**Kick-off: take-out robot for hired injection moulding presses**

A rental firm supplies small and mid-size injection moulding machines. It wants a traversing take-out robot to go out with them. The robot lifts the moulding and its runner from the open mould in one visit, drops the runner on the way out and lays the moulding flat on a belt beside the press. Each unit will see many presses, many moulds and careless hands. We plan 300 a year, at a middle price.

**What it must do**
- Carry 5 kg on the product side, tooling included, with its centre of mass 50 mm in front of the tool's mounting face. The firm's tools bolt on with four M6 on 90 x 60 mm and use vacuum or compressed air.
- Travel at least 1,150 mm sideways, with a programmable stop for the runner.
- Reach a depth that can be set from 300 to 450 mm below the platen's mounting face. Raised, the robot must clear that face by 150 mm.
- Pull the moulding at least 170 mm off the core, and the runner 80 mm.
- Adapt to another mould thickness with hand tools and no drilling.
- Finish a cycle in 10 s, with no more than 4 s in the mould.
- Once raised, stay up when air or power fails.

**What it must fit**
- Fixed platen: four M16 on 230 x 76 mm.
- At most 1,650 mm above the platen and 2,400 mm long, to pass under cranes and between presses.
- At most 250 kg, the limit of the customers' hoists.
- 230 V single phase, 1 kW; air at 5 bar.
- Stop and release signals to Euromap 67, and the firm's existing hand controller.
- Halls up to 40 °C, with plastic dust and oil mist.

We are machine builders with a small fabrication and machining shop. Dedicated tooling must pay for itself at these numbers, and two fitters build each unit.

# The design

**What the brief loads onto the structure**

Estimated masses: 72 kg travels along the press, tool and part included; the loaded product arm that goes up and down is 12.5 kg. The worst moment is a landing. Stopped from 1 m/s in 11 mm, the arm sees 1²/(2 × 0.011) = 45 m/s², which adds 570 N far out on a cantilever.

**Getting from the mould to the belt**

1. *A straight traverse on a pedestal.* A swing arm is cheaper, but 1,150 mm across a quarter turn needs a radius of 813 mm, and it can only set down on that arc. Hire customers put their belts anywhere.

2. *One servo axis, the rest on air.* Only the traverse needs a programmable stop. The other motions run between stops set once per mould, so servos there would add motors, brakes and drives for nothing.

3. *Two arms on one crosswise beam.* One tool for both moulding and runner would have to be rebuilt for every mould. A separate runner arm with a gripper avoids that.

4. *Single-stage arms.* A telescopic arm is lower but needs a second rail and a transfer belt. A plain 990 mm profile tops out at 466 + 990 = 1,456 mm, inside 1,650.

**A beam that mustn't twist**

5. *Closed steel tube, 160 x 90 x 6.* With the product arm advanced, the overhang twists the beam with about 250 N m. At the far end the carriage's middle stands 230 mm past the pedestal's top plate: 250,000 × 230/(81,000 × 8.4 million) = 0.08 mrad, or about 0.1 mm at the lowered tool. An open channel of the same wall would be over two hundred times softer.

6. *Size 20 rails, 134 mm apart, on milled pads.* Tube faces aren't straight enough for rails. When both arms land, about 660 N m gives 660/0.134/2 = 2.5 kN per guide block. The vertical load adds about 0.5, far below the 17 kN or more such blocks are rated at.

7. *Welded plate pedestal.* Two 8 mm sides and two 6 mm webs make a hollow box, faced after welding. A landing at the far end puts about 8 kN on the worst M16, small beside about 80 kN of preload at grade 8.8.

**1.3 m in 1.3 s**

8. *Toothed belt, not a screw.* We need about 1.1 m/s. A 20 mm screw of 20 mm lead would have to turn at over 3,300 rpm, far above its whipping speed on this span. The open 25 mm HTD 8M belt lies teeth down, so dust doesn't settle in the teeth. Two idlers wrap it 245° round a 28-tooth pulley.

9. *750 W servo and 10:1 reducer.* Force: 2.39 × 10 × 0.95/0.03565 = 636 N. Speed: 3,000/10/60 × 224 = 1,120 mm/s. Accelerating 72 kg at 6.5 m/s² takes 470 N, before the rotor's share.

10. *Two lines of defence at each end.* A limit flag stands 10 mm past the working stroke and urethane buffers 30 mm further on. At 1.9 kN peak, braking takes ½ × 72 × 1.12²/1,900 = 24 mm, before the rotor and reaction time, so the carriage may still touch the buffers lightly. Squeezed by 12 mm, a pair takes the 53 J of one that isn't braked.

**Crosswise beam and mould changes**

11. *60 x 132 aluminium extrusion.* Slide, arm and load (20 kg) at full advance bend it by 196 × 637³/(3 × 69,000 × 5.4 million) = 0.05 mm. Steel would add moving mass.

12. *Stops in T-slots.* Rod anchors and shock brackets slide along the beam's top, so another mould thickness means loosening screws. Strokes are set to 200 and 100 mm; 25 mm cylinders pull with 206 N.

**Lifting, and not falling**

13. *32 mm cylinders.* The lifting side gives π/4 × (32² − 12²) × 0.5 = 345 N against 123 N of loaded arm. The depth stop bolts on in 26 mm steps over 260 mm. A landing puts 6 + (123 + 402) × 0.011 = 12 J into a 20 J shock absorber.

14. *Spring-driven locks.* A pin goes under a catch on the raised arm. Its spring wins below 38/151 = 0.25 MPa, while the loaded arm only sinks below 0.18 MPa, so the pin is there first. Closed-centre valves hold the cylinders if power alone fails.

**A wrist that is strong where it is hit**

15. *Toggle, not a plain crank.* Landing with the plate upright asks (45 + 9.8) × 5 × 0.08 = 22 N m. A plain 16 mm crank gives 402 N × 16 mm = 6.4 N m. With the link 13° short of square to the rod, the effective lever is 70 mm: 28 N m. Tipped down, 6.4 N m remains, and 5 kg at 80 mm never needs more than 3.9. A brass crosshead keeps side thrust off the rod.

**Lines and controls**

16. Cable chains serve the traverse, the product arm's crosswise motion and each arm; the runner slide's lines hang in a free loop. Valves and an input/output board ride under the hood, so only motor, encoder, one link cable and one air line cross the long chain. The box on the pedestal has a filtered fan.

**Making 300 a year**

- Pedestal: laser-cut S235, welded, then machined.
- Covers, trays and box: laser-cut or punched sheet, folded; clinch nuts where sheet is too thin to tap.
- Crosswise beam and arms: 6063 extrusions. Whether about 300 m and 600 m a year repay the dies, and the caps their moulds, is still to be costed.
- Plates and blocks: milled 6061. Most blocks serve both slides, some of them turned upside down on one.
- Sliding and gripping pieces: brass, bronze, C45, and hardened 42CrMo4 jaws.
- End caps: moulded ABS, with screw holes drilled so the moulds need no slides for them.
- Bought: guides, servo, reducer, belt, cylinders, valves, shock absorbers, chains, switches and control gear.

**Assembly and service**

1. Weld and machine pedestal and beam; bolt them together on dowels.
2. Fit rails, flags, control box, chain tray, belt and end blocks.
3. Build the carriage with its crosswise beam on the bench; lower it onto the guide blocks.
4. Fit deck, reducer, motor and pulley; thread and tension the belt.
5. Add crosswise rails, anchors and slides, then arms, cylinders and feet.
6. Screw on wrist and gripper, each built on the bench.
7. Lay lines, test, and close hood and covers.

Wrist and gripper come off as units, so a damaged one is swapped on site.

**Check against the brief**

| Target | Verdict |
|---|---|
| 5 kg, 50 mm out | Holding moment met by calculation for even braking: 28 N m against 22; shock absorber's peak to be measured, wrist's cross pin to be hardened and life-tested |
| Tool pattern, vacuum and air | Met: M6 on 90 x 60, a coupling for each |
| Traverse 1,150, programmable stop | Met: 1,300 |
| Depth 300 to 450 | Met: 255 to 515 at the wrist pivot |
| Raised clearance 150 | Met: 192 under the tool plate, 182 while it tips |
| Pull-off 170 and 80 | Met: 200 and 100 |
| Mould thickness | Met, but arm line plus advance can't pass about 820 mm from the long beam's middle; the firm must say if that reaches all its moulds |
| Cycle 10 s, 4 s in mould | Planned 8.0 and 3.2; to be tested |
| Arms stay up | Met when raised; lock timing to be tested |
| Platen holes | Met: 17.5 mm holes on 230 x 76 |
| 1,650 high, 2,400 long | Met: 1,456 and 2,135, with the long cable chain run out at the far end |
| 250 kg | About 200 by estimate; to be weighed |
| 230 V, 1 kW, 5 bar | 230 V and 5 bar met: the mains parts are for 230 V, and forces are worked out at 0.5 MPa. 1 kW not shown: 750/0.85 + 77/0.88 = 970 W rests on assumed efficiencies; input to be measured, and the drive limited if it's over |
| Euromap 67, hand controller | Signals provided; the press needs an adapter lead; to be tested |
| 40 °C, dust, oil mist | To be tested |
| Middle price | Not costed; parts and two fitters' hours to be added up |

**Weak spots still open**

- A part that sticks with 100 N bends the lowered arm by about 2.5 mm. If the firm's moulds can't bear that, the profile must be deeper.
- Peak braking slackens one side of the belt, which is tensioned to 380 N; tooth jump must be tested. More tension would need a check of belt and reducer shaft.
- An unbraked crash can shift an end block within its screw holes; it needs dowels.
- The motor bracket's two round dowels, 36 mm apart, won't always go on; one hole must become a slot.
- The arm rail's screw holes have 0.5 mm of room for a worst case of 0.58, so a few will need fitting until the profile's hole tolerance is tightened.
- The 4 mm pin between crank and wrist shaft is unhardened and sees 28,000/12/12.6 = 185 MPa in shear whenever the plate is pressed upright. A hardened one must replace it, and its life must be tested.
- The gripper spring's life is unproven; its stress range must be worked out.

design.py (build123d, millimetres) builds the pieces and their assembly, and ends with product, the parts list, where each made piece names the folder of its shop programs. Its other words: bodies: what moves as one, the first standing still; joins: how the copies of a body hold; joints: a tree, each at 0 in the pose drawn; stops: copies that meet at the end of a range; loops: pins that close a linkage; couples: gears, screws, belts and cables; followers: pushed along until they touch; springs: their two ends; cables: drawn only; order: each copy with the way it comes from, and how far; show: about six seconds of the product at work; stands: false if it is held, hung or bolted down; mounted: what a wall, door or bench holds; pushed: stays until it is moved on; part_of: the larger machine; yearly: how many are made in a year; spec: the ratings, loads, sizes and flows of such a product; drives: what moves each axis; tools: tool points with their payload; unit: two parts of one bought reducer or screw. Part 1 of 5:

FILE: design.py
"""Traversing take-out robot for injection moulding machines: a servo traverse, a product arm with a wrist, a runner arm with a gripper."""

import math
from dataclasses import dataclass

from build123d import *


O, X, Y, Z = Vector(0, 0, 0), Vector(1, 0, 0), Vector(0, 1, 0), Vector(0, 0, 1)
CUT = Mode.SUBTRACT
MAIN, RUNNER = -1, 1  # the way along y in which each slide advances, and on which its cylinder stands
SIDES = (MAIN, RUNNER)
NAME = {MAIN: "main", RUNNER: "runner"}

# Strokes
TRAVERSE, LIMIT, OVERTRAVEL = 1300, 10, 40  # past each end of the working stroke come the limit flag and, after the way to brake, the buffers
WORK = (-25, TRAVERSE - 25)  # the ends of the working stroke, from the place drawn
CROSS_STROKE = {MAIN: 200, RUNNER: 100}
DROP, FLIP, LOCK_STROKE, GRIP_STROKE = 750, 90, 10, 10

# Origins of the sub-assemblies; the pieces of each are drawn about it
BEAM = Vector(0, 0, 454)  # top of the traverse beam
BOX = Vector(-132, 76, 70)  # rear lower left corner of the control box
CARRIAGE = Vector(0, 0, 508.5)  # top of the carriage plate
CROSS = Vector(-121.5, 0, 574.5)  # rail seat of the crosswise beam, at mid height
ARM_Y = {MAIN: -527, RUNNER: -367}
SLIDE = {s: Vector(-76.5, ARM_Y[s], CROSS.Z) for s in SIDES}  # face of the slide plate, behind the arm
ARM = {s: Vector(-21, ARM_Y[s], 466) for s in SIDES}  # lower end of the arm profile
WRIST = Vector(-21, -533, 235)  # wrist pivot
GRIP = Vector(-21, -362, 260)  # jaw pivot

# Screws and pneumatic threads. Screws on moving bodies and jack screws are set with threadlocker.
PITCH = {3: 0.5, 4: 0.7, 5: 0.8, 6: 1, 8: 1.25, 10: 1.5, 12: 1.75}
CLEARANCE = {3: 3.4, 4: 4.5, 5: 5.5, 6: 6.6, 8: 9, 10: 11, 12: 13.5, 16: 17.5}
COUNTERBORE = {3: 6.5, 4: 7.5, 5: 9.5, 6: 11, 8: 14.5}
STANDARD = {"Screw": "ISO4762", "Button screw": "ISO7380", "Countersunk screw": "ISO10642"}
NOSE = {25: (22, 1.5), 32: (24, 2)}  # a cylinder's nose thread and its pitch, by bore
NOSE_L, NOSE_PLAY, NOSE_NUT, NOSE_FLATS = 22, 0.5, 8, {25: 27, 32: 32}  # a nose sits in a plain hole, so that its nut holds it with the ports at any angle
SHOCK_D, PORT_D, CLINCH_HOLE = 14, 9.7, 5.4  # M14 x 1.5, G1/8, M4 clinch nut
COLLAR_D, COLLAR_L, SHOCK_NUT = 18, 18, (19, 6)  # a shock absorber's stop collar, and its lock nut: across flats, height
LEAD_IN, SEAT_GRIP, JOURNAL_GRIP = 0.5, 0.02, 0.01  # bearing seats are N7, journals k5
PIN_HOLE = {d: round(d - SEAT_GRIP, 2) for d in (4, 5, 10)}  # for pressed m6 dowels

# Pedestal
FOOT_X, PEDESTAL_W, FLANGE_T, FLANGE_STOCK = (-140, 145), 160, 19, 20
FOOT_HOLES = [(x, y) for x in (-112, 118) for y in (-38, 38)]  # M16, into the press's fixed platen
TOP_X, WING_TOP = (-181, 956), 345
SIDE_Y, SIDE_T, WEB_T, WEB_R = 76, 8, 6, 9
SIDE_OUTLINE = [(-134, FLANGE_T), (142, FLANGE_T), (142, 212, 100), (918, 297, 6), (953, WING_TOP), (-178, WING_TOP), (-134, 187, 150)]
WING_WEB = [(88, FLANGE_T), (88, 212), (915, 302.7), (943.3, 341.4)]
BACK_WEB_X = -82
BEAM_DOWELS = (-60, 850)

# Traverse beam and its guides
BEAM_X, BEAM_W, BEAM_H, BEAM_WALL, BEAM_R = (-395, 1500), 160, 90, 6, 9
SEAT_Y, SEAT_Z, PAD_Y, PAD_H, PAD_STOCK = 67, 3.5, (53, 78), 6, 8  # the rails lie on welded pads, which are milled true
CAP_X, CAP_WALL = (-365, 1470), 2.5
RAIL_PITCH = 60
# Profile rail guides of ISO 12090 size: rail width, height, counterbore depth; block width, length, height, screw spacing across and along
GUIDE = {20: (20, 17.5, 8.5, 44, 77.5, 30, 32, 36), 15: (15, 15, 5.3, 34, 61.4, 28, 26, 26)}
RAIL_HOLE = {20: 6, 15: 4.5}  # for M5 and M4, as the rails are sold
TRAVERSE_RAIL_X, TRAVERSE_RAIL = -355, (1800, 30, 30)  # length, first hole, holes
CROSS_RAIL_Y, CROSS_RAIL = -928, (796, 38, 13)
ARM_RAIL = (990, 15, 17)
TRAVERSE_BLOCKS = [(x, y) for x in (48, -226) for y in (-SEAT_Y, SEAT_Y)]

# Belt drive: HTD 8M, 25 wide, tensioned to 380 N for the rated force, which puts 640 N on the reducer's shaft
BELT_PITCH, BELT_W, BELT_BAND, BELT_TOOTH, BELT_BACK = 8, 25, 2.2, 3.4, 8.5
PULLEY_TEETH, PULLEY_W, PULLEY_BORE, KEY = 28, 28, 20, 6
PULLEY_R = round(PULLEY_TEETH * BELT_PITCH / math.tau - 0.69, 2)
PULLEY_AT = Vector(-12, 0, 57)
IDLER_R, IDLER_W, IDLER_FLANGE, IDLER_SPAN = 36, 34, 39, 44  # the belt's back may bend round 72 mm at the least
IDLERS = [Vector(PULLEY_AT.X + k * IDLER_SPAN, 0, BELT_BACK + IDLER_R) for k in (-1, 1)]
AXLE_D, AXLE_L, AXLE_FLAT, AXLE_SCREW = 12, 66, 3, 26
RATIO, REDUCER_Y, REDUCER_L, MOTOR_L = 10, 34, 95, 130
PILOT_D, HUB_SEAT = 60, Vector(-4, REDUCER_L - 16, 13)
END_BLOCK_X, END_BLOCK, JACK_SEAT, CAP_RELIEF = (-300, 1404), (86, 86, 27), 70, 64  # the guide blocks pass beside the end blocks
SHOE_X, SHOE_W, LUG_L, CLAMP_T, JACK_Z = (-8, 40), 42, 16, 3, 11
BUFFER_D, BUFFER_L, BUFFER_SEATS = 20, 30, [(0, y, 16) for y in (-32, 32)]  # squeezed by 12 mm, a pair takes the 53 J of the unbraked carriage
SWITCH_X, SWITCH_Y, SWITCH_GAP, FLAG_L, FLAG_SEATS = -85, 33, 1, 60, (-22, 22)
RUNNER_DROP_AT = 695
FLAGS = [(SWITCH_X + end + k * (LIMIT + FLAG_L / 2), -SWITCH_Y) for k, end in zip((-1, 1), WORK)] + [(SWITCH_X, SWITCH_Y)]  # both limits under one switch, home under the other

# Carriage and hood
PLATE_X, PLATE_Y, PLATE_T = (-280, 90), (-90, 100), 25
BLOCK_SEAT = BEAM.Z + SEAT_Z + GUIDE[20][5] - CARRIAGE.Z  # floor of the pockets for the guide blocks and strikers
STRIKER, STRIKER_Y = (20, 22, 25.5), 33
BRACKET_DOWELS, CROSS_DOWELS = [(PULLEY_AT.X + x, REDUCER_Y - 7) for x in (-18, 18)], [(-151.5, y) for y in (-72, 38)]
DOWEL_SLOT = (12, 10.05)  # the crosswise beam's front dowel places it; the rear one only squares it, in a slot along the beam
HOOD_X, HOOD_Y, HOOD_H, HOOD_R, HOOD_SKIRT, COVER_T = (-262, 76), (-55, 338), 378, 65, -22, 1.2
HOOD_GATE = (-245, -101, 141)  # where the crosswise beam and its tray leave
LOUVRE, LOUVRE_PITCH = (90, 18, 6), 30
LOUVRES = [(x, 257 - LOUVRE_PITCH * k) for x, count in ((-7, 8), (-179, 4)) for k in range(count)]
SHEET_T, DECK_HATCH = 2, ((-185, -85), (108, 192), 12)
VALVE_X, VALVE_Y, VALVE_PITCH = -232, 256, 18
BOARD, BOARD_HOLES = (160, 100, 1.6), [(x, y) for x in (-75, 0, 75) for y in (-45, 45)]
PANEL_Y, VALVE_BOARD_AT = 332, Vector(-150, 322, 190)
MAIN_PLUGS = {"supply": (-64, 36), "contactor": (-52, 36), "fan": (-40, 36), "pendant": (-21, 36), "press": (16, 36), "drive": (55.25, 36), "link": (54, -36), "safety": (-30, -36)}
VALVE_PLUGS = {"traverse": (-60, -36), "valves": (-22, -36), "link": (56, -36), "main": (-48, 36), "runner": (10, 36)}
XH_PITCH, VH_PITCH = 2.5, 3.96  # JST plugs; no two on the main board have the same series and pin count

# Crosswise beam
CROSS_W, CROSS_H, CROSS_Y, CROSS_WALL, CROSS_RAIL_Z, CROSS_CAP_Y = 60, 132, (-965, 55), 9, 52, -937
ROOT_T, ROOT_Y, ROOT_H = 18, (-114, 55), 138
CROSS_LAND, LAND_Y = 1.5, (-955, -120)  # what stays of the face between the milled rail seats: the rails are pushed against it
STRIP_X, STRIP_Z, STRIP_SHOCK_X = -28.5, 96, 37  # axis of the crosswise cylinders, and of their shock absorbers from there
STRIP_RISE = STRIP_Z - CROSS_H / 2
# At a mould change the rod anchors and shock brackets are slid along two slots in the beam's top. Their screws stand clear of the barrels
SLOT_X, SLOT_MOUTH, SLOT_LIP, SLOT_W, SLOT_DEPTH = (-20, 20), 6.6, 2.5, 11, 7
ANCHOR_Y, ANCHOR_T, ROD_IN, ROD_NUT = -445, 29, 13.5, 5  # the anchors are drawn back to back, which keeps the slides' guide blocks apart
RISER_T, SHOCK_SEAT_Y = 16, 16
TRAY_FLOOR, RELIEF_AT, RELIEF_SEATS = -21, Vector(-213, -110, 0), (-20, 20)

# Slides; v counts from the arm toward its cylinder
SLIDE_T, SLIDE_TOP, SLIDE_FOOT, SLIDE_INNER, SLIDE_LEG = 15, 114, -188, -70, (-50, 36)
SLIDE_STEP = {MAIN: (96, -126), RUNNER: (88, -98)}
COVER_V = {MAIN: 128, RUNNER: 107}
COVER_X, COVER_Z = 132.5, (-59, 111)
CROSS_BLOCKS, ARM_BLOCKS = (-40, 65), (-76, 56)
LIFT_AT = (55.5, 52)  # x and v of the vertical cylinder
MOUNT_Z, MOUNT_T, GUIDE_Z, GUIDE_T, GUIDE_V, GUIDE_SUNK = -83, 14, 52, 16, (24, 77), 2
UP_SHOCK, DOWN_SHOCK, UP_SWITCH, DOWN_SWITCH = (36.5, -38), (18, 52), (80, 34), (11, 31)  # a socket spanner passes over each down to its nut
SHOCK_BLOCK, SHOCK_BLOCK_Z = (48, 28, 16), -52
ROD_OUT, ROD_TIP = 50, -55.5  # drawn in, a rod stands 50 out of its cylinder; the stops hold each piston off its covers
STRIP_MOUNT_V = {s: s * (ANCHOR_Y - ARM_Y[s]) + ANCHOR_T - ROD_IN - ROD_TIP - MOUNT_T / 2 for s in SIDES}
LOCK_AT, LOCK_BLOCK = Vector(12.5, -38, -167), (24, 12, 38)
LOCK_L, LOCK_NOSE, LOCK_COVER, LOCK_PORT = 38, 18, 11, Vector(10, 0, 5.5)
WALL_V = {MAIN: 120, RUNNER: 93}
POST_V, POST_T, POST_TOP, POST_W = 30, 3, 194, 44
DISPLAY_AT = (77, -27)

# Round-body cylinders, the 25 mm ones to ISO 6432: bore, outside, rod, stroke
LIFT_CYLINDER, WRIST_CYLINDER = (32, 38, 12, 890), (32, 36, 12, 35)
STRIP_CYLINDER = {MAIN: (25, 31, 10, 250), RUNNER: (25, 31, 10, 125)}
FRONT_COVER, REAR_COVER, PISTON_L, FRONT_PORT, REAR_PORT = 28, 20, 14, 18, 10
TIES = {MAIN: (741, 972, 1181, 1313), RUNNER: (759, 962, 1156, 1342)}
STRIP_TIES = (149, 245)  # from the main crosswise cylinder's nose
BUNDLE, BUNDLE_RUN, BUNDLE_TIES = (34, 30), 52, (4, 18)  # the lines that leave the crosswise chain: their section, their straight run and their ties
TIE_W, TIE_T = 4, 1.2

# Arms
ARM_W, ARM_D, ARM_L, ARM_WALL, ARM_BACK = 55, 45, ARM_RAIL[0], 3.5, 7
ARM_LAND = 1  # the back is extruded this much proud, and the rail's groove is milled in it
ARM_PORTS = [(x, y) for x in (-22.5, 22.5) for y in (-18, 18)]
ARM_WINDOWS, WINDOW = (103, 437), (55, 18)
FOOT_T, FOOT_V = 15, (-48, 64)  # toward the mould's face a foot ends just past the piston rod
CATCH_H, CATCH_X, CATCH_V, CATCH_NECK, CATCH_RAMP = 37.5, -42, 19, 10.5, 30
STOP_H, STOP_EAR, STOP_PITCH, STOP_PLACES = 40, 16, 26, 11  # the drop is set in steps, and finely at the shock absorber
STOP_Z, STOP_SEATS = ARM_L - STOP_H / 2, (-12.5, 12.5)
COUPLERS = [(41, -8.5), (41, 8.5)]

# Cable chains: width, thickness, bend radius, fixed leg, free leg (these two the other way round for the crosswise chain), link pitch
TRAVERSE_CHAIN, CROSS_CHAIN = (90, 35, 109, 220, 960, 45), (40, 35, 105, 227, 150, 30)
ARM_CHAIN = {MAIN: (40, 25, 57, 449, 57, 25), RUNNER: (30, 22, 45, 464, 72, 25)}
CHAIN_WALL, CHAIN_END, CHAIN_SAG = 4, (44, 5), 20
TRAVERSE_BEND, CROSS_BEND = Vector(890, 150, 373.5), Vector(-215, -872, 681)
ARM_BEND = {s: SLIDE[s] + Vector(88.5 + ARM_CHAIN[s][0] / 2, s * (WALL_V[s] - ARM_CHAIN[s][1] / 2 - ARM_CHAIN[s][2]), ARM_CHAIN[s][3] - 30) for s in SIDES}
ARM_CHAIN_END, BRACKET_V = 488, -24
TRAY_X, TRAY_Y, TRAY_Z = (665, 1002), 240, -209

# Wrist
TUBE_W, TUBE_D, TUBE_WALL, TUBE_Y, TUBE_Z = 60, 48, 5, 6, (-18, 216)
TUBE_SKIM, TRACK_L = 0.8, 88  # the raw bore is milled where the crosshead runs and where the head sits
CRANK_R, EYE_R, LINK_L, LINK_W, LINK_T, CLEVIS_Y = 16, 5.5, 20, 9, 8, 19.5  # a toggle: with the plate upright the link lies 13 degrees short of square to the rod
CLEVIS_W, CLEVIS_Z, CLEVIS_FORK, WRIST_MOUNT_Z, HEAD_T = 18, (32, 48), 6.5, 101, 16
CRANK_PIN = -Z * CRANK_R
CLEVIS_PIN = Vector(0, CLEVIS_Y, math.sqrt(LINK_L**2 - CLEVIS_Y**2) - CRANK_R)
SHAFT_D, SHAFT_HEAD, BUSH_D, BUSH_FLANGE, EAR_T, EAR_R = 12, (16, 3), 14, 1, 8, 15
WRIST_JOURNAL, EAR_X = SHAFT_D - 0.03, TUBE_W / 2 + BUSH_FLANGE + 0.1
TOOL_W, TOOL_H, TOOL_T, TOOL_Y = 118, 84, 8, -22
UPRIGHT_STOPS, LEVEL_STOPS = ([(x, TOOL_Y, z) for x in (-24, 24)] for z in (26, -26))  # thrust screws that square the plate to the mould, and urethane buffers
WRIST_SWITCHES, WRIST_SWITCH_Y = (24, 66), -7

# Gripper
GRIP_W, GRIP_D, GRIP_Z, GRIP_BORE, GRIP_FLOOR, GRIP_CAP, GRIP_SLOT = 40, 28, (-8, 72), 20, 40, 6, 14.6
JAW_L, JAW_TAPER, JAW_OPEN, JAW_BORE, GRIP_PISTON, GRIP_ROD = 55, (-15, -48), 12, 5.1, 8, 8
TEETH_Z, TOOTH_PITCH, TOOTH_DEPTH, JAW_ROOT = -32, 2.5, 1, 0.5
CAM_Z, CAM_W, CAM_SLANT = 24, 4.2, 12  # the slot's slant where the jaws shut
MAGNET_T, SPRING_WIRE, SPRING_D = 3, 1.1, 14
SPRING_L = GRIP_Z[1] - GRIP_PISTON - MAGNET_T - GRIP_FLOOR
HOLDER, HOLDER_V = (35, 12, 154), -15

# Control box
BOX_L, BOX_D, BOX_H, BOX_T, LID_LIP = 660, 176, 265, 1.5, 18
FAN_AT, FAN, MAINS_SWITCH_AT = (98, 118), 120, (63, 27)
SOCKETS = [(98, 25), (128, 25)]  # hand controller, press
GLANDS, MAINS_GLAND = [(y, 215) for y in (45, 75, 105)], (50, 28)
BACKPLATE_X, BACKPLATE_Z, BACKPLATE_Y = (40, 615), (15, 250), 14
BACKPLATE_POSTS = [(x, z) for x in (52, 603) for z in (27, 238)]
MAIN_BOARD_AT, DIN_Z = Vector(235, 22, 188), 75
DRIVE_AT, RESISTOR_AT, FILTER_AT = Vector(487, 14, 130), Vector(594, 14, 130), Vector(100, 14, 185)
DRIVE, DRIVE_FRONT, DRIVE_PLUG = (170, 160, 60), 8, 35  # the drive lies on its side, with 79 mm before its front for plugs and cables
DIN_PARTS = {"Breaker": 95, "Contactor": 137, "Safety relay": 173, "Power supply": 210, "Terminal strip": 270}
REGULATOR_AT, REGULATOR_SEATS = Vector(0, 112, 190), [(-3, y, -32) for y in (-32, 32)]
EARTH_STUD, LID_STUD = Vector(70, 110, 0), Vector(40, BOX_D + 2 * BOX_T, 90)  # the paint is masked under their nuts


# ---------------------------------------------------------------- screwed joints
@dataclass
class Screws:
    """A set of like screws: where their heads bear, the way they point, what they pass before the thread, and how deep they are sunk."""

    body: str
    kind: str
    size: int
    length: int
    grip: float
    way: Vector
    seats: list
    sink: float
    copies: list


SCREWS = []


def screws(body, head, size, length, grip, way, origin, seats, sink=0):
    kind = f"{head} M{size}x{length}"
    before = sum(len(s.seats) for s in SCREWS if s.kind == kind)
    copies = [f"{kind}-{before + k + 1}" for k in range(len(seats))]
    SCREWS.append(Screws(body, kind, size, length, grip, way, [origin + Vector(p) for p in seats], sink, copies))
    return SCREWS[-1]


def rail_holes(rail):
    return [rail[1] + RAIL_PITCH * k for k in range(rail[2])]


def block_holes(size):
    """Along and across a guide block."""
    return [(a * GUIDE[size][7] / 2, b * GUIDE[size][6] / 2) for a in (-1, 1) for b in (-1, 1)]


def ring(d, first=45):
    return [(d / 2 * math.cos(math.radians(first + 90 * k)), d / 2 * math.sin(math.radians(first + 90 * k))) for k in range(4)]


ENDS = list(zip((-1, 1), END_BLOCK_X, CAP_X))
END_SEATS, CLAMP_SEATS = [(x, y) for x in (24, 53) for y in (-33, 33)], [(x, y) for x in (0, 4 * BELT_PITCH) for y in (-17, 17)]
BEAM_SCREWS = screws("frame", "Screw", 12, 25, BEAM_WALL, -Z, BEAM, [(x, y, BEAM_WALL - BEAM_H) for x in (-150, 220, 560, 910) for y in (-30, 30)])
TRAVERSE_RAIL_SCREWS = screws("frame", "Screw", 5, 20, 9, -Z, BEAM, [(TRAVERSE_RAIL_X + x, y, SEAT_Z + 9) for x in rail_holes(TRAVERSE_RAIL) for y in (-SEAT_Y, SEAT_Y)])
FLAG_SCREWS = screws("frame", "Countersunk screw", 4, 12, 6, -Z, BEAM, [(x + a, y, 6) for x, y in FLAGS for a in FLAG_SEATS])
END_SCREWS = screws("frame", "Screw", 6, 25, 18, -Z, BEAM, [(at + k * x, y, 18) for k, at, _ in ENDS for x, y in END_SEATS], 9)
CLAMP_SCREWS = screws("frame", "Button screw", 4, 10, CLAMP_T, -Z, BEAM, [(at + k * x, y, BELT_BACK + CLAMP_T) for k, at, _ in ENDS for x, y in CLAMP_SEATS])
JACK_SCREWS = [screws("frame", "Screw", 6, 25, 14, -k * X, BEAM, [(at + k * JACK_SEAT, 0, JACK_Z)]) for k, at, _ in ENDS]
CAP_SCREWS = screws("frame", "Button screw", 5, 10, 2.85, Z, BEAM, [(at + k * 15, y, -BEAM_H - 2.85) for k, _, at in ENDS for y in (-45, 45)])
TRAY_SCREWS = screws("frame", "Screw", 6, 10, SHEET_T, -Y, BEAM, [(x, BEAM_W / 2 + SHEET_T, -54) for x in (700, 833, 966)])
TRAVERSE_CHAIN_SCREWS = screws("frame", "Button screw", 4, 6, SHEET_T, Z, TRAVERSE_BEND, [(x - TRAVERSE_CHAIN[3], 0, BEAM.Z + TRAY_Z - TRAVERSE_BEND.Z) for x in (10, 30)])

BOX_SCREWS = screws("frame", "Screw", 8, 10, BOX_T, -Y, BOX, [(x, BOX_T, z) for x, z in ((22, 30), (22, 242), (BOX_L - 28, 242), (BOX_L - 28, 210))])
BACKPLATE_SCREWS = screws("frame", "Screw", 5, 10, SHEET_T, -Y, BOX, [(x, BACKPLATE_Y, z) for x, z in BACKPLATE_POSTS])
DIN_SCREWS = screws("frame", "Button screw", 4, 6, 1, -Y, BOX, [(x, BACKPLATE_Y + 1, DIN_Z) for x in (68, 316)])
DRIVE_SCREWS = screws("frame", "Screw", 4, 8, 3, -Y, BOX + DRIVE_AT, [(0, 3, z) for z in (-88, 88)])
RESISTOR_SCREWS = screws("frame", "Screw", 4, 8, 3, -Y, BOX + RESISTOR_AT, [(0, 3, z) for z in (-48, 48)])
FILTER_SCREWS = screws("frame", "Screw", 4, 8, 3, -Y, BOX + FILTER_AT, [(0, 3, z) for z in (-40, 40)])
MAIN_BOARD_SCREWS = screws("frame", "Screw", 3, 8, BOARD[2], -Y, BOX + MAIN_BOARD_AT, [(x, BOARD[2], z) for x, z in BOARD_HOLES])
FAN_SCREWS = screws("frame", "Button screw", 4, 16, 3 + BOX_T, -X, BOX, [(BOX_L + 3, FAN_AT[0] + y, FAN_AT[1] + z) for y in (-52.5, 52.5) for z in (-52.5, 52.5)])
REGULATOR_SCREWS = screws("frame", "Screw", 4, 8, 3, X, BOX + REGULATOR_AT, REGULATOR_SEATS)
LID_SCREWS = [screws("frame", "Button screw", 4, 6, BOX_T, way, BOX, [(x, BOX_D - 8, z) for x in (90, BOX_L - 90)]) for way, z in ((Z, -BOX_T), (-Z, BOX_H + BOX_T))]

CARRIAGE_SCREWS = screws("carriage", "Screw", 5, 20, 15, -Z, CARRIAGE, [(x + a, y + b, BLOCK_SEAT + 15) for x, y in TRAVERSE_BLOCKS for a, b in block_holes(20)], -BLOCK_SEAT - 15)
BRACKET_SCREWS = screws("carriage", "Screw", 6, 30, 17, Z, CARRIAGE, [(PULLEY_AT.X + x, REDUCER_Y - 7, -17) for x in (-28, -8, 8, 28)], 8)
AXLE_SCREWS = screws("carriage", "Screw", 5, 16, 2 * AXLE_FLAT, -Z, BEAM, [(p.X, y, p.Z + AXLE_FLAT) for p in IDLERS for y in (-AXLE_SCREW, AXLE_SCREW)])
STRIKER_X = [at - k * (BUFFER_L + OVERTRAVEL + STRIKER[0] / 2) - end for (k, at, _), end in zip(ENDS, WORK)]
STRIKERS = [Vector(x, y, BLOCK_SEAT) for x in STRIKER_X for y in (-STRIKER_Y, STRIKER_Y)]
STRIKER_SCREWS = screws("carriage", "Screw", 8, 30, 17, Z, CARRIAGE, [p - Z * 17 for p in STRIKERS], STRIKER[2] - 17)
CROSS_BEAM_SCREWS = screws("carriage", "Screw", 6, 25, 16, Z, CARRIAGE, [(x + a, y, -16) for a in (-15, 15) for x, y in CROSS_DOWELS], 9)
ROOT_FOOT_SCREWS = screws("carriage", "Screw", 8, 30, 16, Z, CARRIAGE, [(CROSS.X + ROOT_T / 2, y, -16) for y in (-52, -8)], 9)
ROOT_SCREWS = screws("carriage", "Screw", 6, 20, 11, -X, CROSS, [(11, y, z) for y in (-88, 20) for z in (-CROSS_RAIL_Z, CROSS_RAIL_Z)], 7)
REDUCER_SCREWS = screws("carriage", "Screw", 6, 16, 7, Y, CARRIAGE + PULLEY_AT, [(x, REDUCER_Y - 7, z) for x, z in ring(70)], 7)
MOTOR_SCREWS = screws("carriage", "Screw", 5, 20, 8, -Y, CARRIAGE + PULLEY_AT, [(x, REDUCER_Y + REDUCER_L + 8, z) for x, z in ring(90)])
HUB_SCREW = screws("rotor", "Screw", 4, 10, 4.75, X, CARRIAGE + PULLEY_AT + Y * REDUCER_Y, [HUB_SEAT])
PULLEY_SCREW = screws("pulley", "Screw", 6, 16, 4, Y, CARRIAGE + PULLEY_AT, [(0, -PULLEY_W / 2 - 3, 0)])
DECK_SCREWS = screws("carriage", "Screw", 6, 12, SHEET_T, -Z, CARRIAGE, [(x, 89, SHEET_T) for x in (-226, -140, -75, 48)])
TRAVERSE_END_X = TRAVERSE_BEND.X - TRAVERSE_CHAIN[4] + CHAIN_END[0] / 2
TRAVERSE_END_SCREWS = screws("carriage", "Button screw", 4, 6, SHEET_T, -Z, CARRIAGE, [(TRAVERSE_END_X + x, TRAVERSE_BEND.Y, SHEET_T) for x in (-10, 10)])
MANIFOLD_SCREWS = screws("carriage", "Screw", 4, 30, 25, -Z, CARRIAGE, [(VALVE_X + x, VALVE_Y + y, SHEET_T + 25) for x in (-15, 8 * VALVE_PITCH + 15) for y in (-19, 19)])
VALVE_BOARD_SCREWS = screws("carriage", "Screw", 3, 8, BOARD[2], Y, CARRIAGE + VALVE_BOARD_AT, [(x, -BOARD[2], z) for x, z in BOARD_HOLES])
HOOD_HOLES = ((46, 13), (104, 13), (257, -11))
HOOD_SCREWS = [screws("carriage", "Button screw", 4, 6, COVER_T, way, CARRIAGE, [(x, y, z) for y, z in HOOD_HOLES]) for way, x in zip((X, -X), HOOD_X)]
CROSS_RAIL_SCREWS = screws("carriage", "Screw", 5, 16, 9, -X, CROSS, [(9, CROSS_RAIL_Y + y, z) for y in rail_holes(CROSS_RAIL) for z in (-CROSS_RAIL_Z, CROSS_RAIL_Z)])
CROSS_CAP_SCREWS = screws("carriage", "Button screw", 5, 10, 2.85, X, CROSS, [(-CROSS_W - 2.85, CROSS_CAP_Y - 15, z) for z in (-30, 30)])
CROSS_TRAY_SCREWS = screws("carriage", "Button screw", 5, 8, SHEET_T, X, CROSS, [(-CROSS_W - SHEET_T, y, 22) for y in (-870, -610, -350, -90)])
CROSS_END_Y = CROSS_BEND.Y + CROSS_CHAIN[4] - CHAIN_END[0] / 2
CROSS_END_SCREWS = screws("carriage", "Button screw", 4, 6, SHEET_T, Z, O, [(CROSS_BEND.X, CROSS_END_Y + y, CROSS.Z + TRAY_FLOOR - SHEET_T) for y in (-10, 10)])
RELIEF_SCREWS = screws("carriage", "Button screw", 4, 10, SHEET_T, Z, RELIEF_AT, [(x, 0, CROSS.Z + TRAY_FLOOR - SHEET_T) for x in RELIEF_SEATS])
SHOCK_TIP = {s: ARM_Y[s] + s * (STRIP_MOUNT_V[s] + MOUNT_T / 2 + CROSS_STROKE[s]) for s in SIDES}
ANCHOR = {s: CROSS + Vector(STRIP_X, ANCHOR_Y + s * ANCHOR_T / 2, CROSS_H / 2) for s in SIDES}
SHOCK_BRACKET = {s: CROSS + Vector(STRIP_X, SHOCK_TIP[s] + s * (COLLAR_L + 4 + RISER_T / 2), CROSS_H / 2) for s in SIDES}
ANCHOR_SCREWS = screws("carriage", "Screw", 6, 40, 36, -Z, O, [ANCHOR[s] + Vector(x, 0, 36 - SLOT_LIP) for s in SIDES for x in SLOT_X], 8.5)
SHOCK_BRACKET_SCREWS = screws("carriage", "Screw", 6, 12, 8, -Z, O, [SHOCK_BRACKET[s] + Vector(x, SHOCK_SEAT_Y, 8 - SLOT_LIP) for s in SIDES for x in SLOT_X], 6.5)


def on_slides(head, size, length, grip, way, seats, sink=0, origin=SLIDE, body="slide"):
    """One set on each slide or arm; seats(s) gives x, v, z, and a way along y counts as v."""
    return {s: screws(f"{NAME[s]} {body}", head, size, length, grip, Vector(way.X, s * way.Y, way.Z), origin[s], [(x, s * v, z) for x, v, z in seats(s)], sink) for s in SIDES}


def on_arms(*words):
    return on_slides(*words, origin=ARM, body="arm")


SLIDE_SCREWS = on_slides("Screw", 5, 12, 7, -X, lambda s: [(-8, v + a, z + b) for v in CROSS_BLOCKS for z in (-CROSS_RAIL_Z, CROSS_RAIL_Z) for a, b in block_holes(20)], 8)
ARM_BLOCK_SCREWS = on_slides("Screw", 4, 12, 8, X, lambda s: [(-8, b, z + a) for z in ARM_BLOCKS for a, b in block_holes(15)], 7)
MOUNT_SEATS, GUIDE_SEATS, LOCK_SEATS, STRIP_SEATS, SHOCK_BLOCK_SEATS = (36, 66), (41, 68), (-13.5, 13.5), (-9, 9), (-7, 7)
MOUNT_SCREWS = on_slides("Screw", 6, 20, 8, X, lambda s: [(-8, v, MOUNT_Z) for v in MOUNT_SEATS], 7)
GUIDE_SCREWS = on_slides("Screw", 5, 16, 8 - GUIDE_SUNK, X, lambda s: [(-8, v, GUIDE_Z) for v in GUIDE_SEATS], 7)
SHOCK_BLOCK_SCREWS = on_slides("Screw", 6, 20, 8, X, lambda s: [(-8, UP_SHOCK[1] + v, SHOCK_BLOCK_Z) for v in SHOCK_BLOCK_SEATS], 7)
LOCK_SCREWS = on_slides("Screw", 5, 16, 8, X, lambda s: [(-8, s * LOCK_AT.Y, LOCK_AT.Z + z) for z in LOCK_SEATS], 7)
STRIP_SCREWS = on_slides("Screw", 6, 20, 7, -X, lambda s: [(-8, STRIP_MOUNT_V[s], STRIP_Z + z) for z in STRIP_SEATS], 8)
WALL_SCREWS = on_slides("Screw", 5, 12, SHEET_T, -X, lambda s: [(SHEET_T, WALL_V[s] - 12, z) for z in (-15, 15)])
COVER_SCREWS = on_slides("Button screw", 4, 8, COVER_T, -Y, lambda s: [(-SLIDE_T / 2, COVER_V[s], z) for z in (-48, 52)])
ARM_CHAIN_SCREWS = on_slides("Button screw", 4, 6, SHEET_T, -Y, lambda s: [(ARM_BEND[s].X - SLIDE[s].X, WALL_V[s] + SHEET_T, z - 30) for z in (10, 30)])
POST_SCREWS = screws("main slide", "Screw", 5, 12, POST_T, X, SLIDE[MAIN], [(-SLIDE_T - POST_T, -POST_V, z) for z in (88, 104)])
CROSS_CHAIN_SCREWS = screws("main slide", "Screw", 4, 8, POST_T, Z, O, [(CROSS_BEND.X, CROSS_BEND.Y + CROSS_CHAIN[3] - y, CROSS.Z + POST_TOP - POST_T) for y in (10, 30)])
EJECTOR_AT, JUNCTION_AT = Vector(62, -WALL_V[MAIN], 35), {MAIN: Vector(64, -WALL_V[MAIN], -15), RUNNER: Vector(104, 40.2, 18)}
EJECTOR_SCREWS = screws("main slide", "Button screw", 4, 8, SHEET_T, Y, SLIDE[MAIN] + EJECTOR_AT, [(x, -SHEET_T, 0) for x in (-15, 15)])
JUNCTION_SCREWS = {s: screws(f"{NAME[s]} slide", "Button screw", 4, 10, t, Y, SLIDE[s] + JUNCTION_AT[s], [(x, -t, 0) for x in (-10, 10)]) for s, t in ((MAIN, SHEET_T), (RUNNER, COVER_T))}

ARM_RAIL_SCREWS = on_arms("Screw", 4, 16, 9.7, X, lambda s: [(-ARM_W / 2 - 9.7, 0, z) for z in rail_holes(ARM_RAIL)], 0)
STOP_SCREWS = on_arms("Screw", 5, 25, 17, X, lambda s: [(-ARM_W / 2 - ARM_LAND - 17, v, STOP_Z + k * STOP_PITCH / 2) for v in STOP_SEATS for k in (-1, 1)], 5)
FOOT_SCREWS = on_arms("Screw", 5, 20, 9, Z, lambda s: [(x, v, -9) for x, v in ARM_PORTS], 6)
CATCH_SCREWS = on_arms("Screw", 5, 40, 30, Z, lambda s: [(CATCH_X, v, -FOOT_T - 30) for v in (-5.5, 5.5)], CATCH_H - 30)
ARM_BRACKET_SCREWS = on_arms("Button screw", 4, 8, SHEET_T + 1.8, -X, lambda s: [(ARM_W / 2 + SHEET_T, 0, ARM_CHAIN_END + z) for z in (32, 54)], 0)
ARM_END_SCREWS = on_arms("Button screw", 4, 6, SHEET_T, Y, lambda s: [(ARM_BEND[s].X - ARM[s].X, BRACKET_V - SHEET_T, ARM_CHAIN_END + z) for z in (-10, 10)], 0)

HEAD_SCREWS = screws("main arm", "Screw", 6, 20, 9, Z, ARM[MAIN], [(x, y, -FOOT_T - 9) for x in (-8, 8) for y in (-8, 8)], 7)
TUBE_SCREWS = [screws("main arm", "Button screw", 4, 12, TUBE_WALL - TUBE_SKIM + 0.05, -k * X, WRIST, [(k * TUBE_W / 2, TUBE_Y + y, TUBE_Z[1] - HEAD_T / 2) for y in (-8, 8)]) for k in (-1, 1)]
WRIST_MOUNT_SCREWS = screws("main arm", "Button screw", 5, 12, TUBE_WALL, -X, WRIST, [(TUBE_W / 2, TUBE_Y + y, WRIST_MOUNT_Z - MOUNT_T / 2) for y in (-8, 8)])
EAR_SCREWS = screws("wrist", "Screw", 4, 10, 3, Y, WRIST, [(k * (EAR_X + EAR_T / 2), TOOL_Y - 3, z) for k in (-1, 1) for z in (-9, 9)], 5)
HOLDER_SCREWS = screws("runner arm", "Screw", 6, 20, 8, -Z, ARM[RUNNER], [(x, HOLDER_V, -7) for x in (-9, 9)], 7)
GRIPPER_SCREWS = screws("runner arm", "Screw", 4, 10, 5, Y, GRIP, [(x, -GRIP_D / 2 - 5, 46) for x in (-12.5, 12.5)], HOLDER[1] - 5)
GRIP_CAP_SCREWS = screws("runner arm", "Screw", 3, 12, GRIP_CAP, -Z, GRIP, [(x, y, GRIP_Z[1] + GRIP_CAP) for x in (-15.5, 15.5) for y in (-10, 10)])

# Sheets are too thin to tap: these screws go into clinch nuts. By piece: its thickness and its screws.
CLINCHED = {"Control box": (BOX_T, [REGULATOR_SCREWS, *LID_SCREWS]), "Backplate": (SHEET_T, [DIN_SCREWS, DRIVE_SCREWS, RESISTOR_SCREWS, FILTER_SCREWS]), "Deck": (SHEET_T, [MANIFOLD_SCREWS, *HOOD_SCREWS])}
CLINCH_NUTS = [(name, p + joint.way * (joint.grip + t), joint.way) for name, (t, joints) in CLINCHED.items() for joint in joints for p in joint.seats]


# ---------------------------------------------------------------- features
def slab(x, y, z, mode=Mode.ADD):
    """A box between two values on each axis; one value stands for a width about zero."""
    spans = [sorted(v) if isinstance(v, (tuple, list)) else (-v / 2, v / 2) for v in (x, y, z)]
    with Locations(tuple(low for low, _ in spans)):
        Box(*(high - low for low, high in spans), align=Align.MIN, mode=mode)


def rounds(d, points, way, length, mode=Mode.ADD):
    with Locations(*(Plane(Vector(p), z_dir=way) for p in points)):
        Cylinder(d / 2, length, align=(Align.CENTER, Align.CENTER, Align.MIN), mode=mode)


def holes(d, points, way, depth):
    rounds(d, points, way, depth, CUT)


def countersinks(d, mouth, points, way):
    with Locations(*(Plane(Vector(p), z_dir=way) for p in points)):
        Cone(mouth / 2, d / 2, (mouth - d) / 2, align=(Align.CENTER, Align.CENTER, Align.MIN), mode=CUT)


def bores(d, points, way, depth):
    """Seats and pin holes, with a lead-in."""
    holes(d, points, way, depth)
    countersinks(d, d + 2 * LEAD_IN, points, way)


def tapped(size, points, way, engaged):
    """Blind threads: the tap runs two pitches past the screw, and the drill two more."""
    holes(size, points, way, engaged + 2 * PITCH[size])
    holes(round(size - PITCH[size], 1), points, way, engaged + 4 * PITCH[size])


def passes(joint, origin):
    """Clearance holes for a set of screws, with their counterbores or countersinks."""
    seats = [p - origin for p in joint.seats]
    holes(CLEARANCE[joint.size], seats, joint.way, joint.grip)
    if joint.sink:
        holes(COUNTERBORE[joint.size], seats, -joint.way, joint.sink)
    if joint.kind.startswith("Countersunk"):
        countersinks(CLEARANCE[joint.size], 2.24 * joint.size, seats, joint.way)


def takes(joint, origin, through=0):
    """Threads for a set of screws: blind, or through a wall of that thickness."""
    mouths = [p - origin + joint.way * joint.grip for p in joint.seats]
    if through:
        holes(joint.size, mouths, joint.way, through)
    else:
        tapped(joint.size, mouths, joint.way, joint.length - joint.grip)


def clinch_holes(name, origin):
    for piece, p, way in CLINCH_NUTS:
        if piece == name:
            holes(CLINCH_HOLE, [p - origin], -way, CLINCHED[name][0])


def outline(corners):
    """A sketch through corners (u, v) or (u, v, radius)."""
    with BuildSketch() as sketch:
        Polygon(*(c[:2] for c in corners), align=None)
        for u, v, radius in (c for c in corners if len(c) == 3):
            fillet(sketch.vertices().sort_by_distance((u, v, 0))[0], radius)
    return sketch.sketch


def rectangle(u, v, radius):
    u, v = (w if isinstance(w, tuple) else (-w / 2, w / 2) for w in (u, v))
    return [(u[0], v[0], radius), (u[1], v[0], radius), (u[1], v[1], radius), (u[0], v[1], radius)]


def prism(axis, section, span, mode=Mode.ADD):
    """Extrudes a sketch or a list of corners along X (y, z), Y (x, z) or Z (x, y)."""
    low, high = sorted(span) if isinstance(span, tuple) else (-span / 2, span / 2)
    plane = Plane.YZ if axis == X else Plane.XZ if axis == Y else Plane.XY
    extrude(Pos(axis * low) * (plane * (outline(section) if isinstance(section, list) else section)), amount=high - low, dir=axis, mode=mode)


def turned(profile, axis=Z, mode=Mode.ADD):
    """Revolves corners (radius, distance along the axis)."""
    across = Z if axis == X else X
    revolve(Plane(O, x_dir=across, z_dir=across.cross(axis)) * outline(profile), Axis(O, axis), mode=mode)


def beside(path, t):
    """The open path that runs t to the left of this one, its corner radii following."""
    points = [Vector(c[:2]) for c in path]
    ways = [(b - a).normalized() for a, b in zip(points, points[1:])]
    moved = []
    for corner, p, a, b in zip(path, points, [ways[0], *ways], [*ways, ways[-1]]):
        q = p + Z.cross(a + b) * (t / (1 + a.dot(b)))
        moved.append((q.X, q.Y, *(r - math.copysign(t, a.cross(b).Z) for r in corner[2:])))
    return moved


def strip(path, t, radius):
    """Section of a sheet t thick that lies left of the path and is bent to this inner radius."""
    left = [(Vector(b) - Vector(a)).cross(Vector(c) - Vector(b)).Z > 0 for a, b, c in zip(path, path[1:], path[2:])]
    face = [path[0], *((*p, radius + t * turn) for p, turn in zip(path[1:], left)), path[-1]]
    return face + beside(face, t)[::-1]


def handed(corners, s):
    """Corners (x, v) as (x, y) on slide s."""
    return [(c[0], s * c[1], *c[2:]) for c in corners]


def oval(length, width, at, angle=0):
    with BuildSketch() as sketch:
        with Locations(at):
            SlotOverall(length, width, rotation=angle)
    return sketch.sketch


def hexagon(flats):
    with BuildSketch() as sketch:
        RegularPolygon(flats / 2, 6, major_radius=False)
    return sketch.sketch


# ---------------------------------------------------------------- pedestal: a weldment, faced top and bottom after welding
def make_foot_plate():
    with BuildPart() as part:
        prism(Z, rectangle(FOOT_X, PEDESTAL_W, 4), (0, FLANGE_T))
        holes(CLEARANCE[16], FOOT_HOLES, Z, FLANGE_T)
    return part.part


def make_front_side():
    with BuildPart() as part:
        prism(Y, SIDE_OUTLINE, (-SIDE_Y, SIDE_T - SIDE_Y))
    return part.part


def make_rear_side():
    with BuildPart() as part:
        prism(Y, SIDE_OUTLINE, (SIDE_Y - SIDE_T, SIDE_Y))
        takes(BOX_SCREWS, O, SIDE_T)
    return part.part


def make_wing_web():
    with BuildPart() as part:
        prism(Y, strip(WING_WEB, WEB_T, WEB_R), 2 * (SIDE_Y - SIDE_T))
    return part.part


def make_back_web():
    with BuildPart() as part:
        slab((BACK_WEB_X, BACK_WEB_X + WEB_T), 2 * (SIDE_Y - SIDE_T), (FLANGE_T, WING_TOP))
        holes(20, [(BACK_WEB_X, 0, 60)], X, WEB_T)  # vent and drain
    return part.part


def make_top_plate():
    with BuildPart() as part:
        prism(Z, rectangle(TOP_X, PEDESTAL_W, 4), (WING_TOP, WING_TOP + FLANGE_T))
        takes(BEAM_SCREWS, O, FLANGE_T)
        holes(PIN_HOLE[10], [(x, 0, WING_TOP) for x in BEAM_DOWELS], Z, FLANGE_T)
    return part.part


# ---------------------------------------------------------------- traverse beam
def make_traverse_beam():
    with BuildPart() as part:
        prism(X, rectangle(BEAM_W, (-BEAM_H, 0), BEAM_R), BEAM_X)
        prism(X, rectangle(BEAM_W - 2 * BEAM_WALL, (BEAM_WALL - BEAM_H, -BEAM_WALL), BEAM_R - BEAM_WALL), BEAM_X, CUT)
        takes(TRAVERSE_RAIL_SCREWS, BEAM, SEAT_Z + BEAM_WALL)
        for joint in (FLAG_SCREWS, END_SCREWS, CAP_SCREWS, TRAY_SCREWS):
            takes(joint, BEAM, BEAM_WALL)
        passes(BEAM_SCREWS, BEAM)
        holes(20, [(p.X, p.Y, 0) for p in BEAM_SCREWS.seats], -Z, BEAM_WALL)  # for the key
        holes(10.1, [(x, 0, -BEAM_H) for x in BEAM_DOWELS], Z, BEAM_WALL)
    return part.part


def make_rail_pad():
    """Both pads are milled in one set-up on the welded beam; the rail is pushed against the shoulder."""
    length = TRAVERSE_RAIL[0]
    with BuildPart() as part:
        slab(length, PAD_Y, (0, PAD_H))
        slab(length, (SEAT_Y - GUIDE[20][0] / 2, PAD_Y[1]), (SEAT_Z, PAD_H), CUT)
        holes(5, [(x - length / 2, SEAT_Y) for x in rail_holes(TRAVERSE_RAIL)], Z, SEAT_Z)
    return part.part


def cap_body(side, plan, edge, wall=0):
    """A cap's outside, or the room that lies one wall inside it; the mouth is at x = 0."""
    side, plan = beside(side, wall), beside(plan, wall)
    with BuildPart() as body:
        prism(Y, [(-5, side[0][1]), *side[1:-1], (-5, side[-1][1])], 400)
        prism(Z, [(-5, plan[0][1]), *plan[1:-1], (-5, plan[-1][1])], 400, Mode.INTERSECT)
        rims = [e for e in body.edges() if abs((e % 0.5).Y) < 0.9 and e.length > 1 and e.center().X > -4 and not (abs((e % 0.5).Z) > 0.999 and abs(e.center().Z) < 5)]
        fillet(rims, edge - wall)
        slab((-10, 0), 400, 400, CUT)
    return body.part


BEAM_CAP = ([(0, -48.05), (33, -47.4, 14), (116, 12, 12), (116, 45.9, 24), (0, 48.05)], [(0, -83.05), (33, -82.4, 30), (130, -68), (130, 68), (33, 82.4, 30), (0, 83.05)], 6)
CROSS_CAP = ([(0, -69.05), (76, -68.1, 30), (76, -12, 36), (36, 68.55, 14), (0, 69.05)], [(0, -33.05), (31, -32.6, 30), (90, -28), (90, 28), (31, 32.6, 30), (0, 33.05)], 6)
BEAM_CAP_HOLES, CROSS_CAP_HOLES = [(15, y, -50) for y in (-45, 45)], [(15, -35, z) for z in (-30, 30)]


def make_beam_cap(drilled=True):
    with BuildPart() as part:
        add(cap_body(*BEAM_CAP))
        add(cap_body(*BEAM_CAP, CAP_WALL), mode=CUT)
        if drilled:
            holes(CLEARANCE[5], BEAM_CAP_HOLES, Z, 8)
    return part.part


def make_cross_cap(drilled=True):
    with BuildPart() as part:
        add(cap_body(*CROSS_CAP))
        add(cap_body(*CROSS_CAP, CAP_WALL), mode=CUT)
        prism(Y, [(-1, -43.5), (20, -43, 1.5), (20, 43, 1.5), (-1, 43.5)], (20, 40), CUT)
        if drilled:
            holes(CLEARANCE[5], CROSS_CAP_HOLES, Y, 8)
    return part.part


def make_end_block():
    """Ends the traverse and houses a belt shoe with its jack screw."""
    length, width, height = END_BLOCK
    with BuildPart() as part:
        slab((0, length), width, (0, height))
        prism(Z, rectangle((-10, JACK_SEAT - 10), SHOE_W + 2, 3.5), (0, 18), CUT)
        prism(Z, rectangle((JACK_SEAT, length + 10), 22, 3.5), (0, height), CUT)
        slab((CAP_RELIEF, length), width, (0, 3.5), CUT)
        holes(CLEARANCE[6], END_SEATS, Z, 18)
        holes(COUNTERBORE[6], [(*p, 18) for p in END_SEATS], Z, 9)
        holes(CLEARANCE[6], [(JACK_SEAT, 0, JACK_Z)], -X, 10)
        tapped(6, BUFFER_SEATS, X, 9)
    return part.part


def make_belt_shoe():
    """Its grooves take the last six teeth of the belt."""
    land = BELT_BACK - BELT_BAND
    with BuildPart() as part:
        slab(SHOE_X, SHOE_W, (0, land))
        slab((SHOE_X[1], SHOE_X[1] + LUG_L), SHOE_W, (0, 17))
        for x in range(*SHOE_X, BELT_PITCH):
            prism(Z, oval(BELT_W + 5.6, 5.6, (x + BELT_PITCH / 2, 0), 90), (land - BELT_TOOTH - 0.1, land), CUT)
        holes(4, CLAMP_SEATS, Z, land)
        holes(6, [(SHOE_X[1], 0, JACK_Z)], X, LUG_L)
    return part.part


def make_clamp_plate():
    with BuildPart() as part:
        prism(Z, rectangle((SHOE_X[0], SHOE_X[1] - 1), SHOE_W + 1, 2), (0, CLAMP_T))
        holes(CLEARANCE[4], CLAMP_SEATS, Z, CLAMP_T)
    return part.part


def make_flag():
    with BuildPart() as part:
        slab(FLAG_L, 12, (0, 6))
        holes(CLEARANCE[4], [(x, 0) for x in FLAG_SEATS], Z, 6)
        countersinks(CLEARANCE[4], 2.24 * 4, [(x, 0, 6) for x in FLAG_SEATS], -Z)
    return part.part


def make_chain_tray():
    with BuildPart() as part:
        prism(X, strip([(BEAM_W / 2, -38), (BEAM_W / 2, TRAY_Z), (TRAY_Y, TRAY_Z), (TRAY_Y, TRAY_Z + 42)], SHEET_T, SHEET_T), TRAY_X)
        passes(TRAY_SCREWS, BEAM)
        passes(TRAVERSE_CHAIN_SCREWS, BEAM)
    return part.part


# ---------------------------------------------------------------- control box
def pan(length, height, depth, t):
    """A sheet in the XZ plane with four flanges toward +y, closed at the corners but for a slit."""
    bend = 2 * t
    prism(Z, strip([(0, depth), (0, 0), (length, 0), (length, depth)], t, t), (bend, height - bend))
    prism(X, strip([(depth, height), (0, height), (0, 0), (depth, 0)], t, t), (bend, length - bend))
    for x in (0, length - t):
        slab((x, x + t), (bend + t, depth), (t + 0.4, height - t - 0.4))

def make_control_box():
    with BuildPart() as part:
        pan(BOX_L, BOX_H, BOX_D, BOX_T)
        passes(BOX_SCREWS, BOX)
        holes(7.1, [(x, 0, z) for x, z in BACKPLATE_POSTS], Y, BOX_T)
        holes(FAN - 6, [(BOX_L, *FAN_AT)], -X, BOX_T)
        passes(FAN_SCREWS, BOX)
        y, z = MAINS_SWITCH_AT
        slab((BOX_L - BOX_T, BOX_L), (y - 13, y + 13), (z - 16, z + 16), CUT)
        holes(16.4, [(BOX_L, *p) for p in SOCKETS + GLANDS], -X, BOX_T)
        holes(16.4, [(0, *MAINS_GLAND)], X, BOX_T)
        for k in range(8):
            prism(X, oval(50, 6, (50, 90 + 16 * k)), (0, BOX_T), CUT)  # air outlet
        clinch_holes("Control box", BOX)
        holes(4, [EARTH_STUD], Z, BOX_T)
    return part.part


LID_PLAY = 0.5


def make_box_lid():
    """Drawn with its lips toward +y; it lies on the box turned about x."""
    with BuildPart() as part:
        pan(BOX_L + 2 * (BOX_T + LID_PLAY), BOX_H + 2 * BOX_T, LID_LIP + 2 * BOX_T, BOX_T)
        holes(CLEARANCE[4], [(p.X - BOX.X + BOX_T + LID_PLAY, 8 + 2 * BOX_T, 0) for p in LID_SCREWS[0].seats], Z, BOX_H + 2 * BOX_T)
        holes(4, [(LID_STUD.X + BOX_T + LID_PLAY, 0, BOX_H + BOX_T - LID_STUD.Z)], Y, BOX_T)
    return part.part


def make_backplate():
    with BuildPart() as part:
        prism(Y, rectangle(BACKPLATE_X, BACKPLATE_Z, 4), (BACKPLATE_Y - SHEET_T, BACKPLATE_Y))
        passes(BACKPLATE_SCREWS, BOX)
        clinch_holes("Backplate", BOX)
        holes(4.2, [(MAIN_BOARD_AT.X + x, BACKPLATE_Y, MAIN_BOARD_AT.Z + z) for x, z in BOARD_HOLES], -Y, SHEET_T)
    return part.part


def make_main_board():
    with BuildPart() as part:
        slab(BOARD[0], BOARD[1], (0, BOARD[2]))
        holes(3.2, BOARD_HOLES, Z, BOARD[2])
    return part.part


def make_valve_board():
    return make_main_board()


# ---------------------------------------------------------------- carriage and traverse drive
def make_carriage_plate():
    with BuildPart() as part:
        prism(Z, rectangle(PLATE_X, PLATE_Y, 2), (-PLATE_T, 0))
        prism(Z, rectangle((IDLERS[0].X - IDLER_FLANGE - 2, IDLERS[1].X + IDLER_FLANGE + 2), 38, 5.5), (-PLATE_T, 0), CUT)  # for the idlers
        for p in IDLERS:
            prism(Z, rectangle((p.X - AXLE_D / 2 - 0.1, p.X + AXLE_D / 2 + 0.1), AXLE_L + 12, 5.2), (BEAM.Z + p.Z - AXLE_FLAT - CARRIAGE.Z, 0), CUT)
        for x, y in TRAVERSE_BLOCKS:
            out_x, out_y = math.copysign(1, x), math.copysign(1, y)
            prism(Z, rectangle((x - out_x * 48, x + out_x * 64), (y - out_y * GUIDE[20][3] / 2, y + out_y * 44), 5.2), (-PLATE_T, BLOCK_SEAT), CUT)
        for x in STRIKER_X:
            slab((x - STRIKER[0] / 2 - 0.02, x + STRIKER[0] / 2 + 0.02), 2 * SEAT_Y, (-PLATE_T, BLOCK_SEAT), CUT)  # takes the buffers' blow off the strikers' screws
        for d, places in ((5, BRACKET_DOWELS), (10, CROSS_DOWELS)):
            bores(PIN_HOLE[d], places, -Z, PLATE_T)
        takes(AXLE_SCREWS, CARRIAGE, PLATE_T)
        for joint in (CARRIAGE_SCREWS, BRACKET_SCREWS, CROSS_BEAM_SCREWS, ROOT_FOOT_SCREWS):
            passes(joint, CARRIAGE)
        for joint in (STRIKER_SCREWS, DECK_SCREWS):
            takes(joint, CARRIAGE)
        holes(12, [(SWITCH_X, y, 0) for y in (-SWITCH_Y, SWITCH_Y)], -Z, PLATE_T)  # M12 x 1
    return part.part


def make_striker():
    length, width, height = STRIKER
    with BuildPart() as part:
        slab(length, width, (-height, 0))
        holes(CLEARANCE[8], [O], -Z, height)
        holes(COUNTERBORE[8], [-Z * STRIKER_SCREWS.grip], -Z, height)
    return part.part


def make_motor_bracket():
    """Takes the 60 mm pilot and the 70 mm bolt circle of a size 80 reducer."""
    left, right = PULLEY_AT.X - 37, PULLEY_AT.X + 37
    with BuildPart() as part:
        prism(Y, [(left, 0), (right, 0), (right, 97, 10), (left, 97, 10)], (REDUCER_Y - 14, REDUCER_Y))
        bores(PILOT_D, [PULLEY_AT + Y * REDUCER_Y], -Y, 4)
        holes(44, [PULLEY_AT + Y * REDUCER_Y], -Y, 14)
        passes(REDUCER_SCREWS, CARRIAGE)
        takes(BRACKET_SCREWS, CARRIAGE)
        bores(5, BRACKET_DOWELS, Z, 11)
    return part.part


def pulley_section():
    with BuildSketch() as sketch:
        Circle(PULLEY_R)
        with PolarLocations(PULLEY_R, PULLEY_TEETH):
            SlotOverall(2 * (BELT_TOOTH + 0.2), 5.4, mode=CUT)
    return sketch.sketch


def make_pulley():
    """HTD 8M grooves, bore and keyway to ISO 773."""
    with BuildPart() as part:
        prism(Z, pulley_section(), PULLEY_W)
        bores(PULLEY_BORE, [(0, 0, PULLEY_W / 2)], -Z, PULLEY_W)
        slab((0, PULLEY_BORE / 2 + 2.8), KEY, PULLEY_W, CUT)
    return part.part


def make_pulley_washer():
    with BuildPart() as part:
        rounds(30, [O], Z, 3)
        holes(CLEARANCE[6], [O], Z, 3)
    return part.part


IDLER_SEAT, IDLER_BORE, AXLE_JOURNAL = IDLER_W / 2 - 8, 28 - SEAT_GRIP, AXLE_D + JOURNAL_GRIP


def make_idler():
    """Its flanges guide the belt; seats for two 6001 bearings."""
    half = [(12.5, IDLER_SEAT), (IDLER_BORE / 2, IDLER_SEAT), (IDLER_BORE / 2, IDLER_W / 2 - LEAD_IN), (IDLER_BORE / 2 + LEAD_IN, IDLER_W / 2), (IDLER_FLANGE, IDLER_W / 2), (IDLER_FLANGE, BELT_W / 2 + 0.25), (IDLER_R, BELT_W / 2 + 0.25)]
    with BuildPart() as part:
        turned(half + [(r, -z) for r, z in half[::-1]])
    return part.part
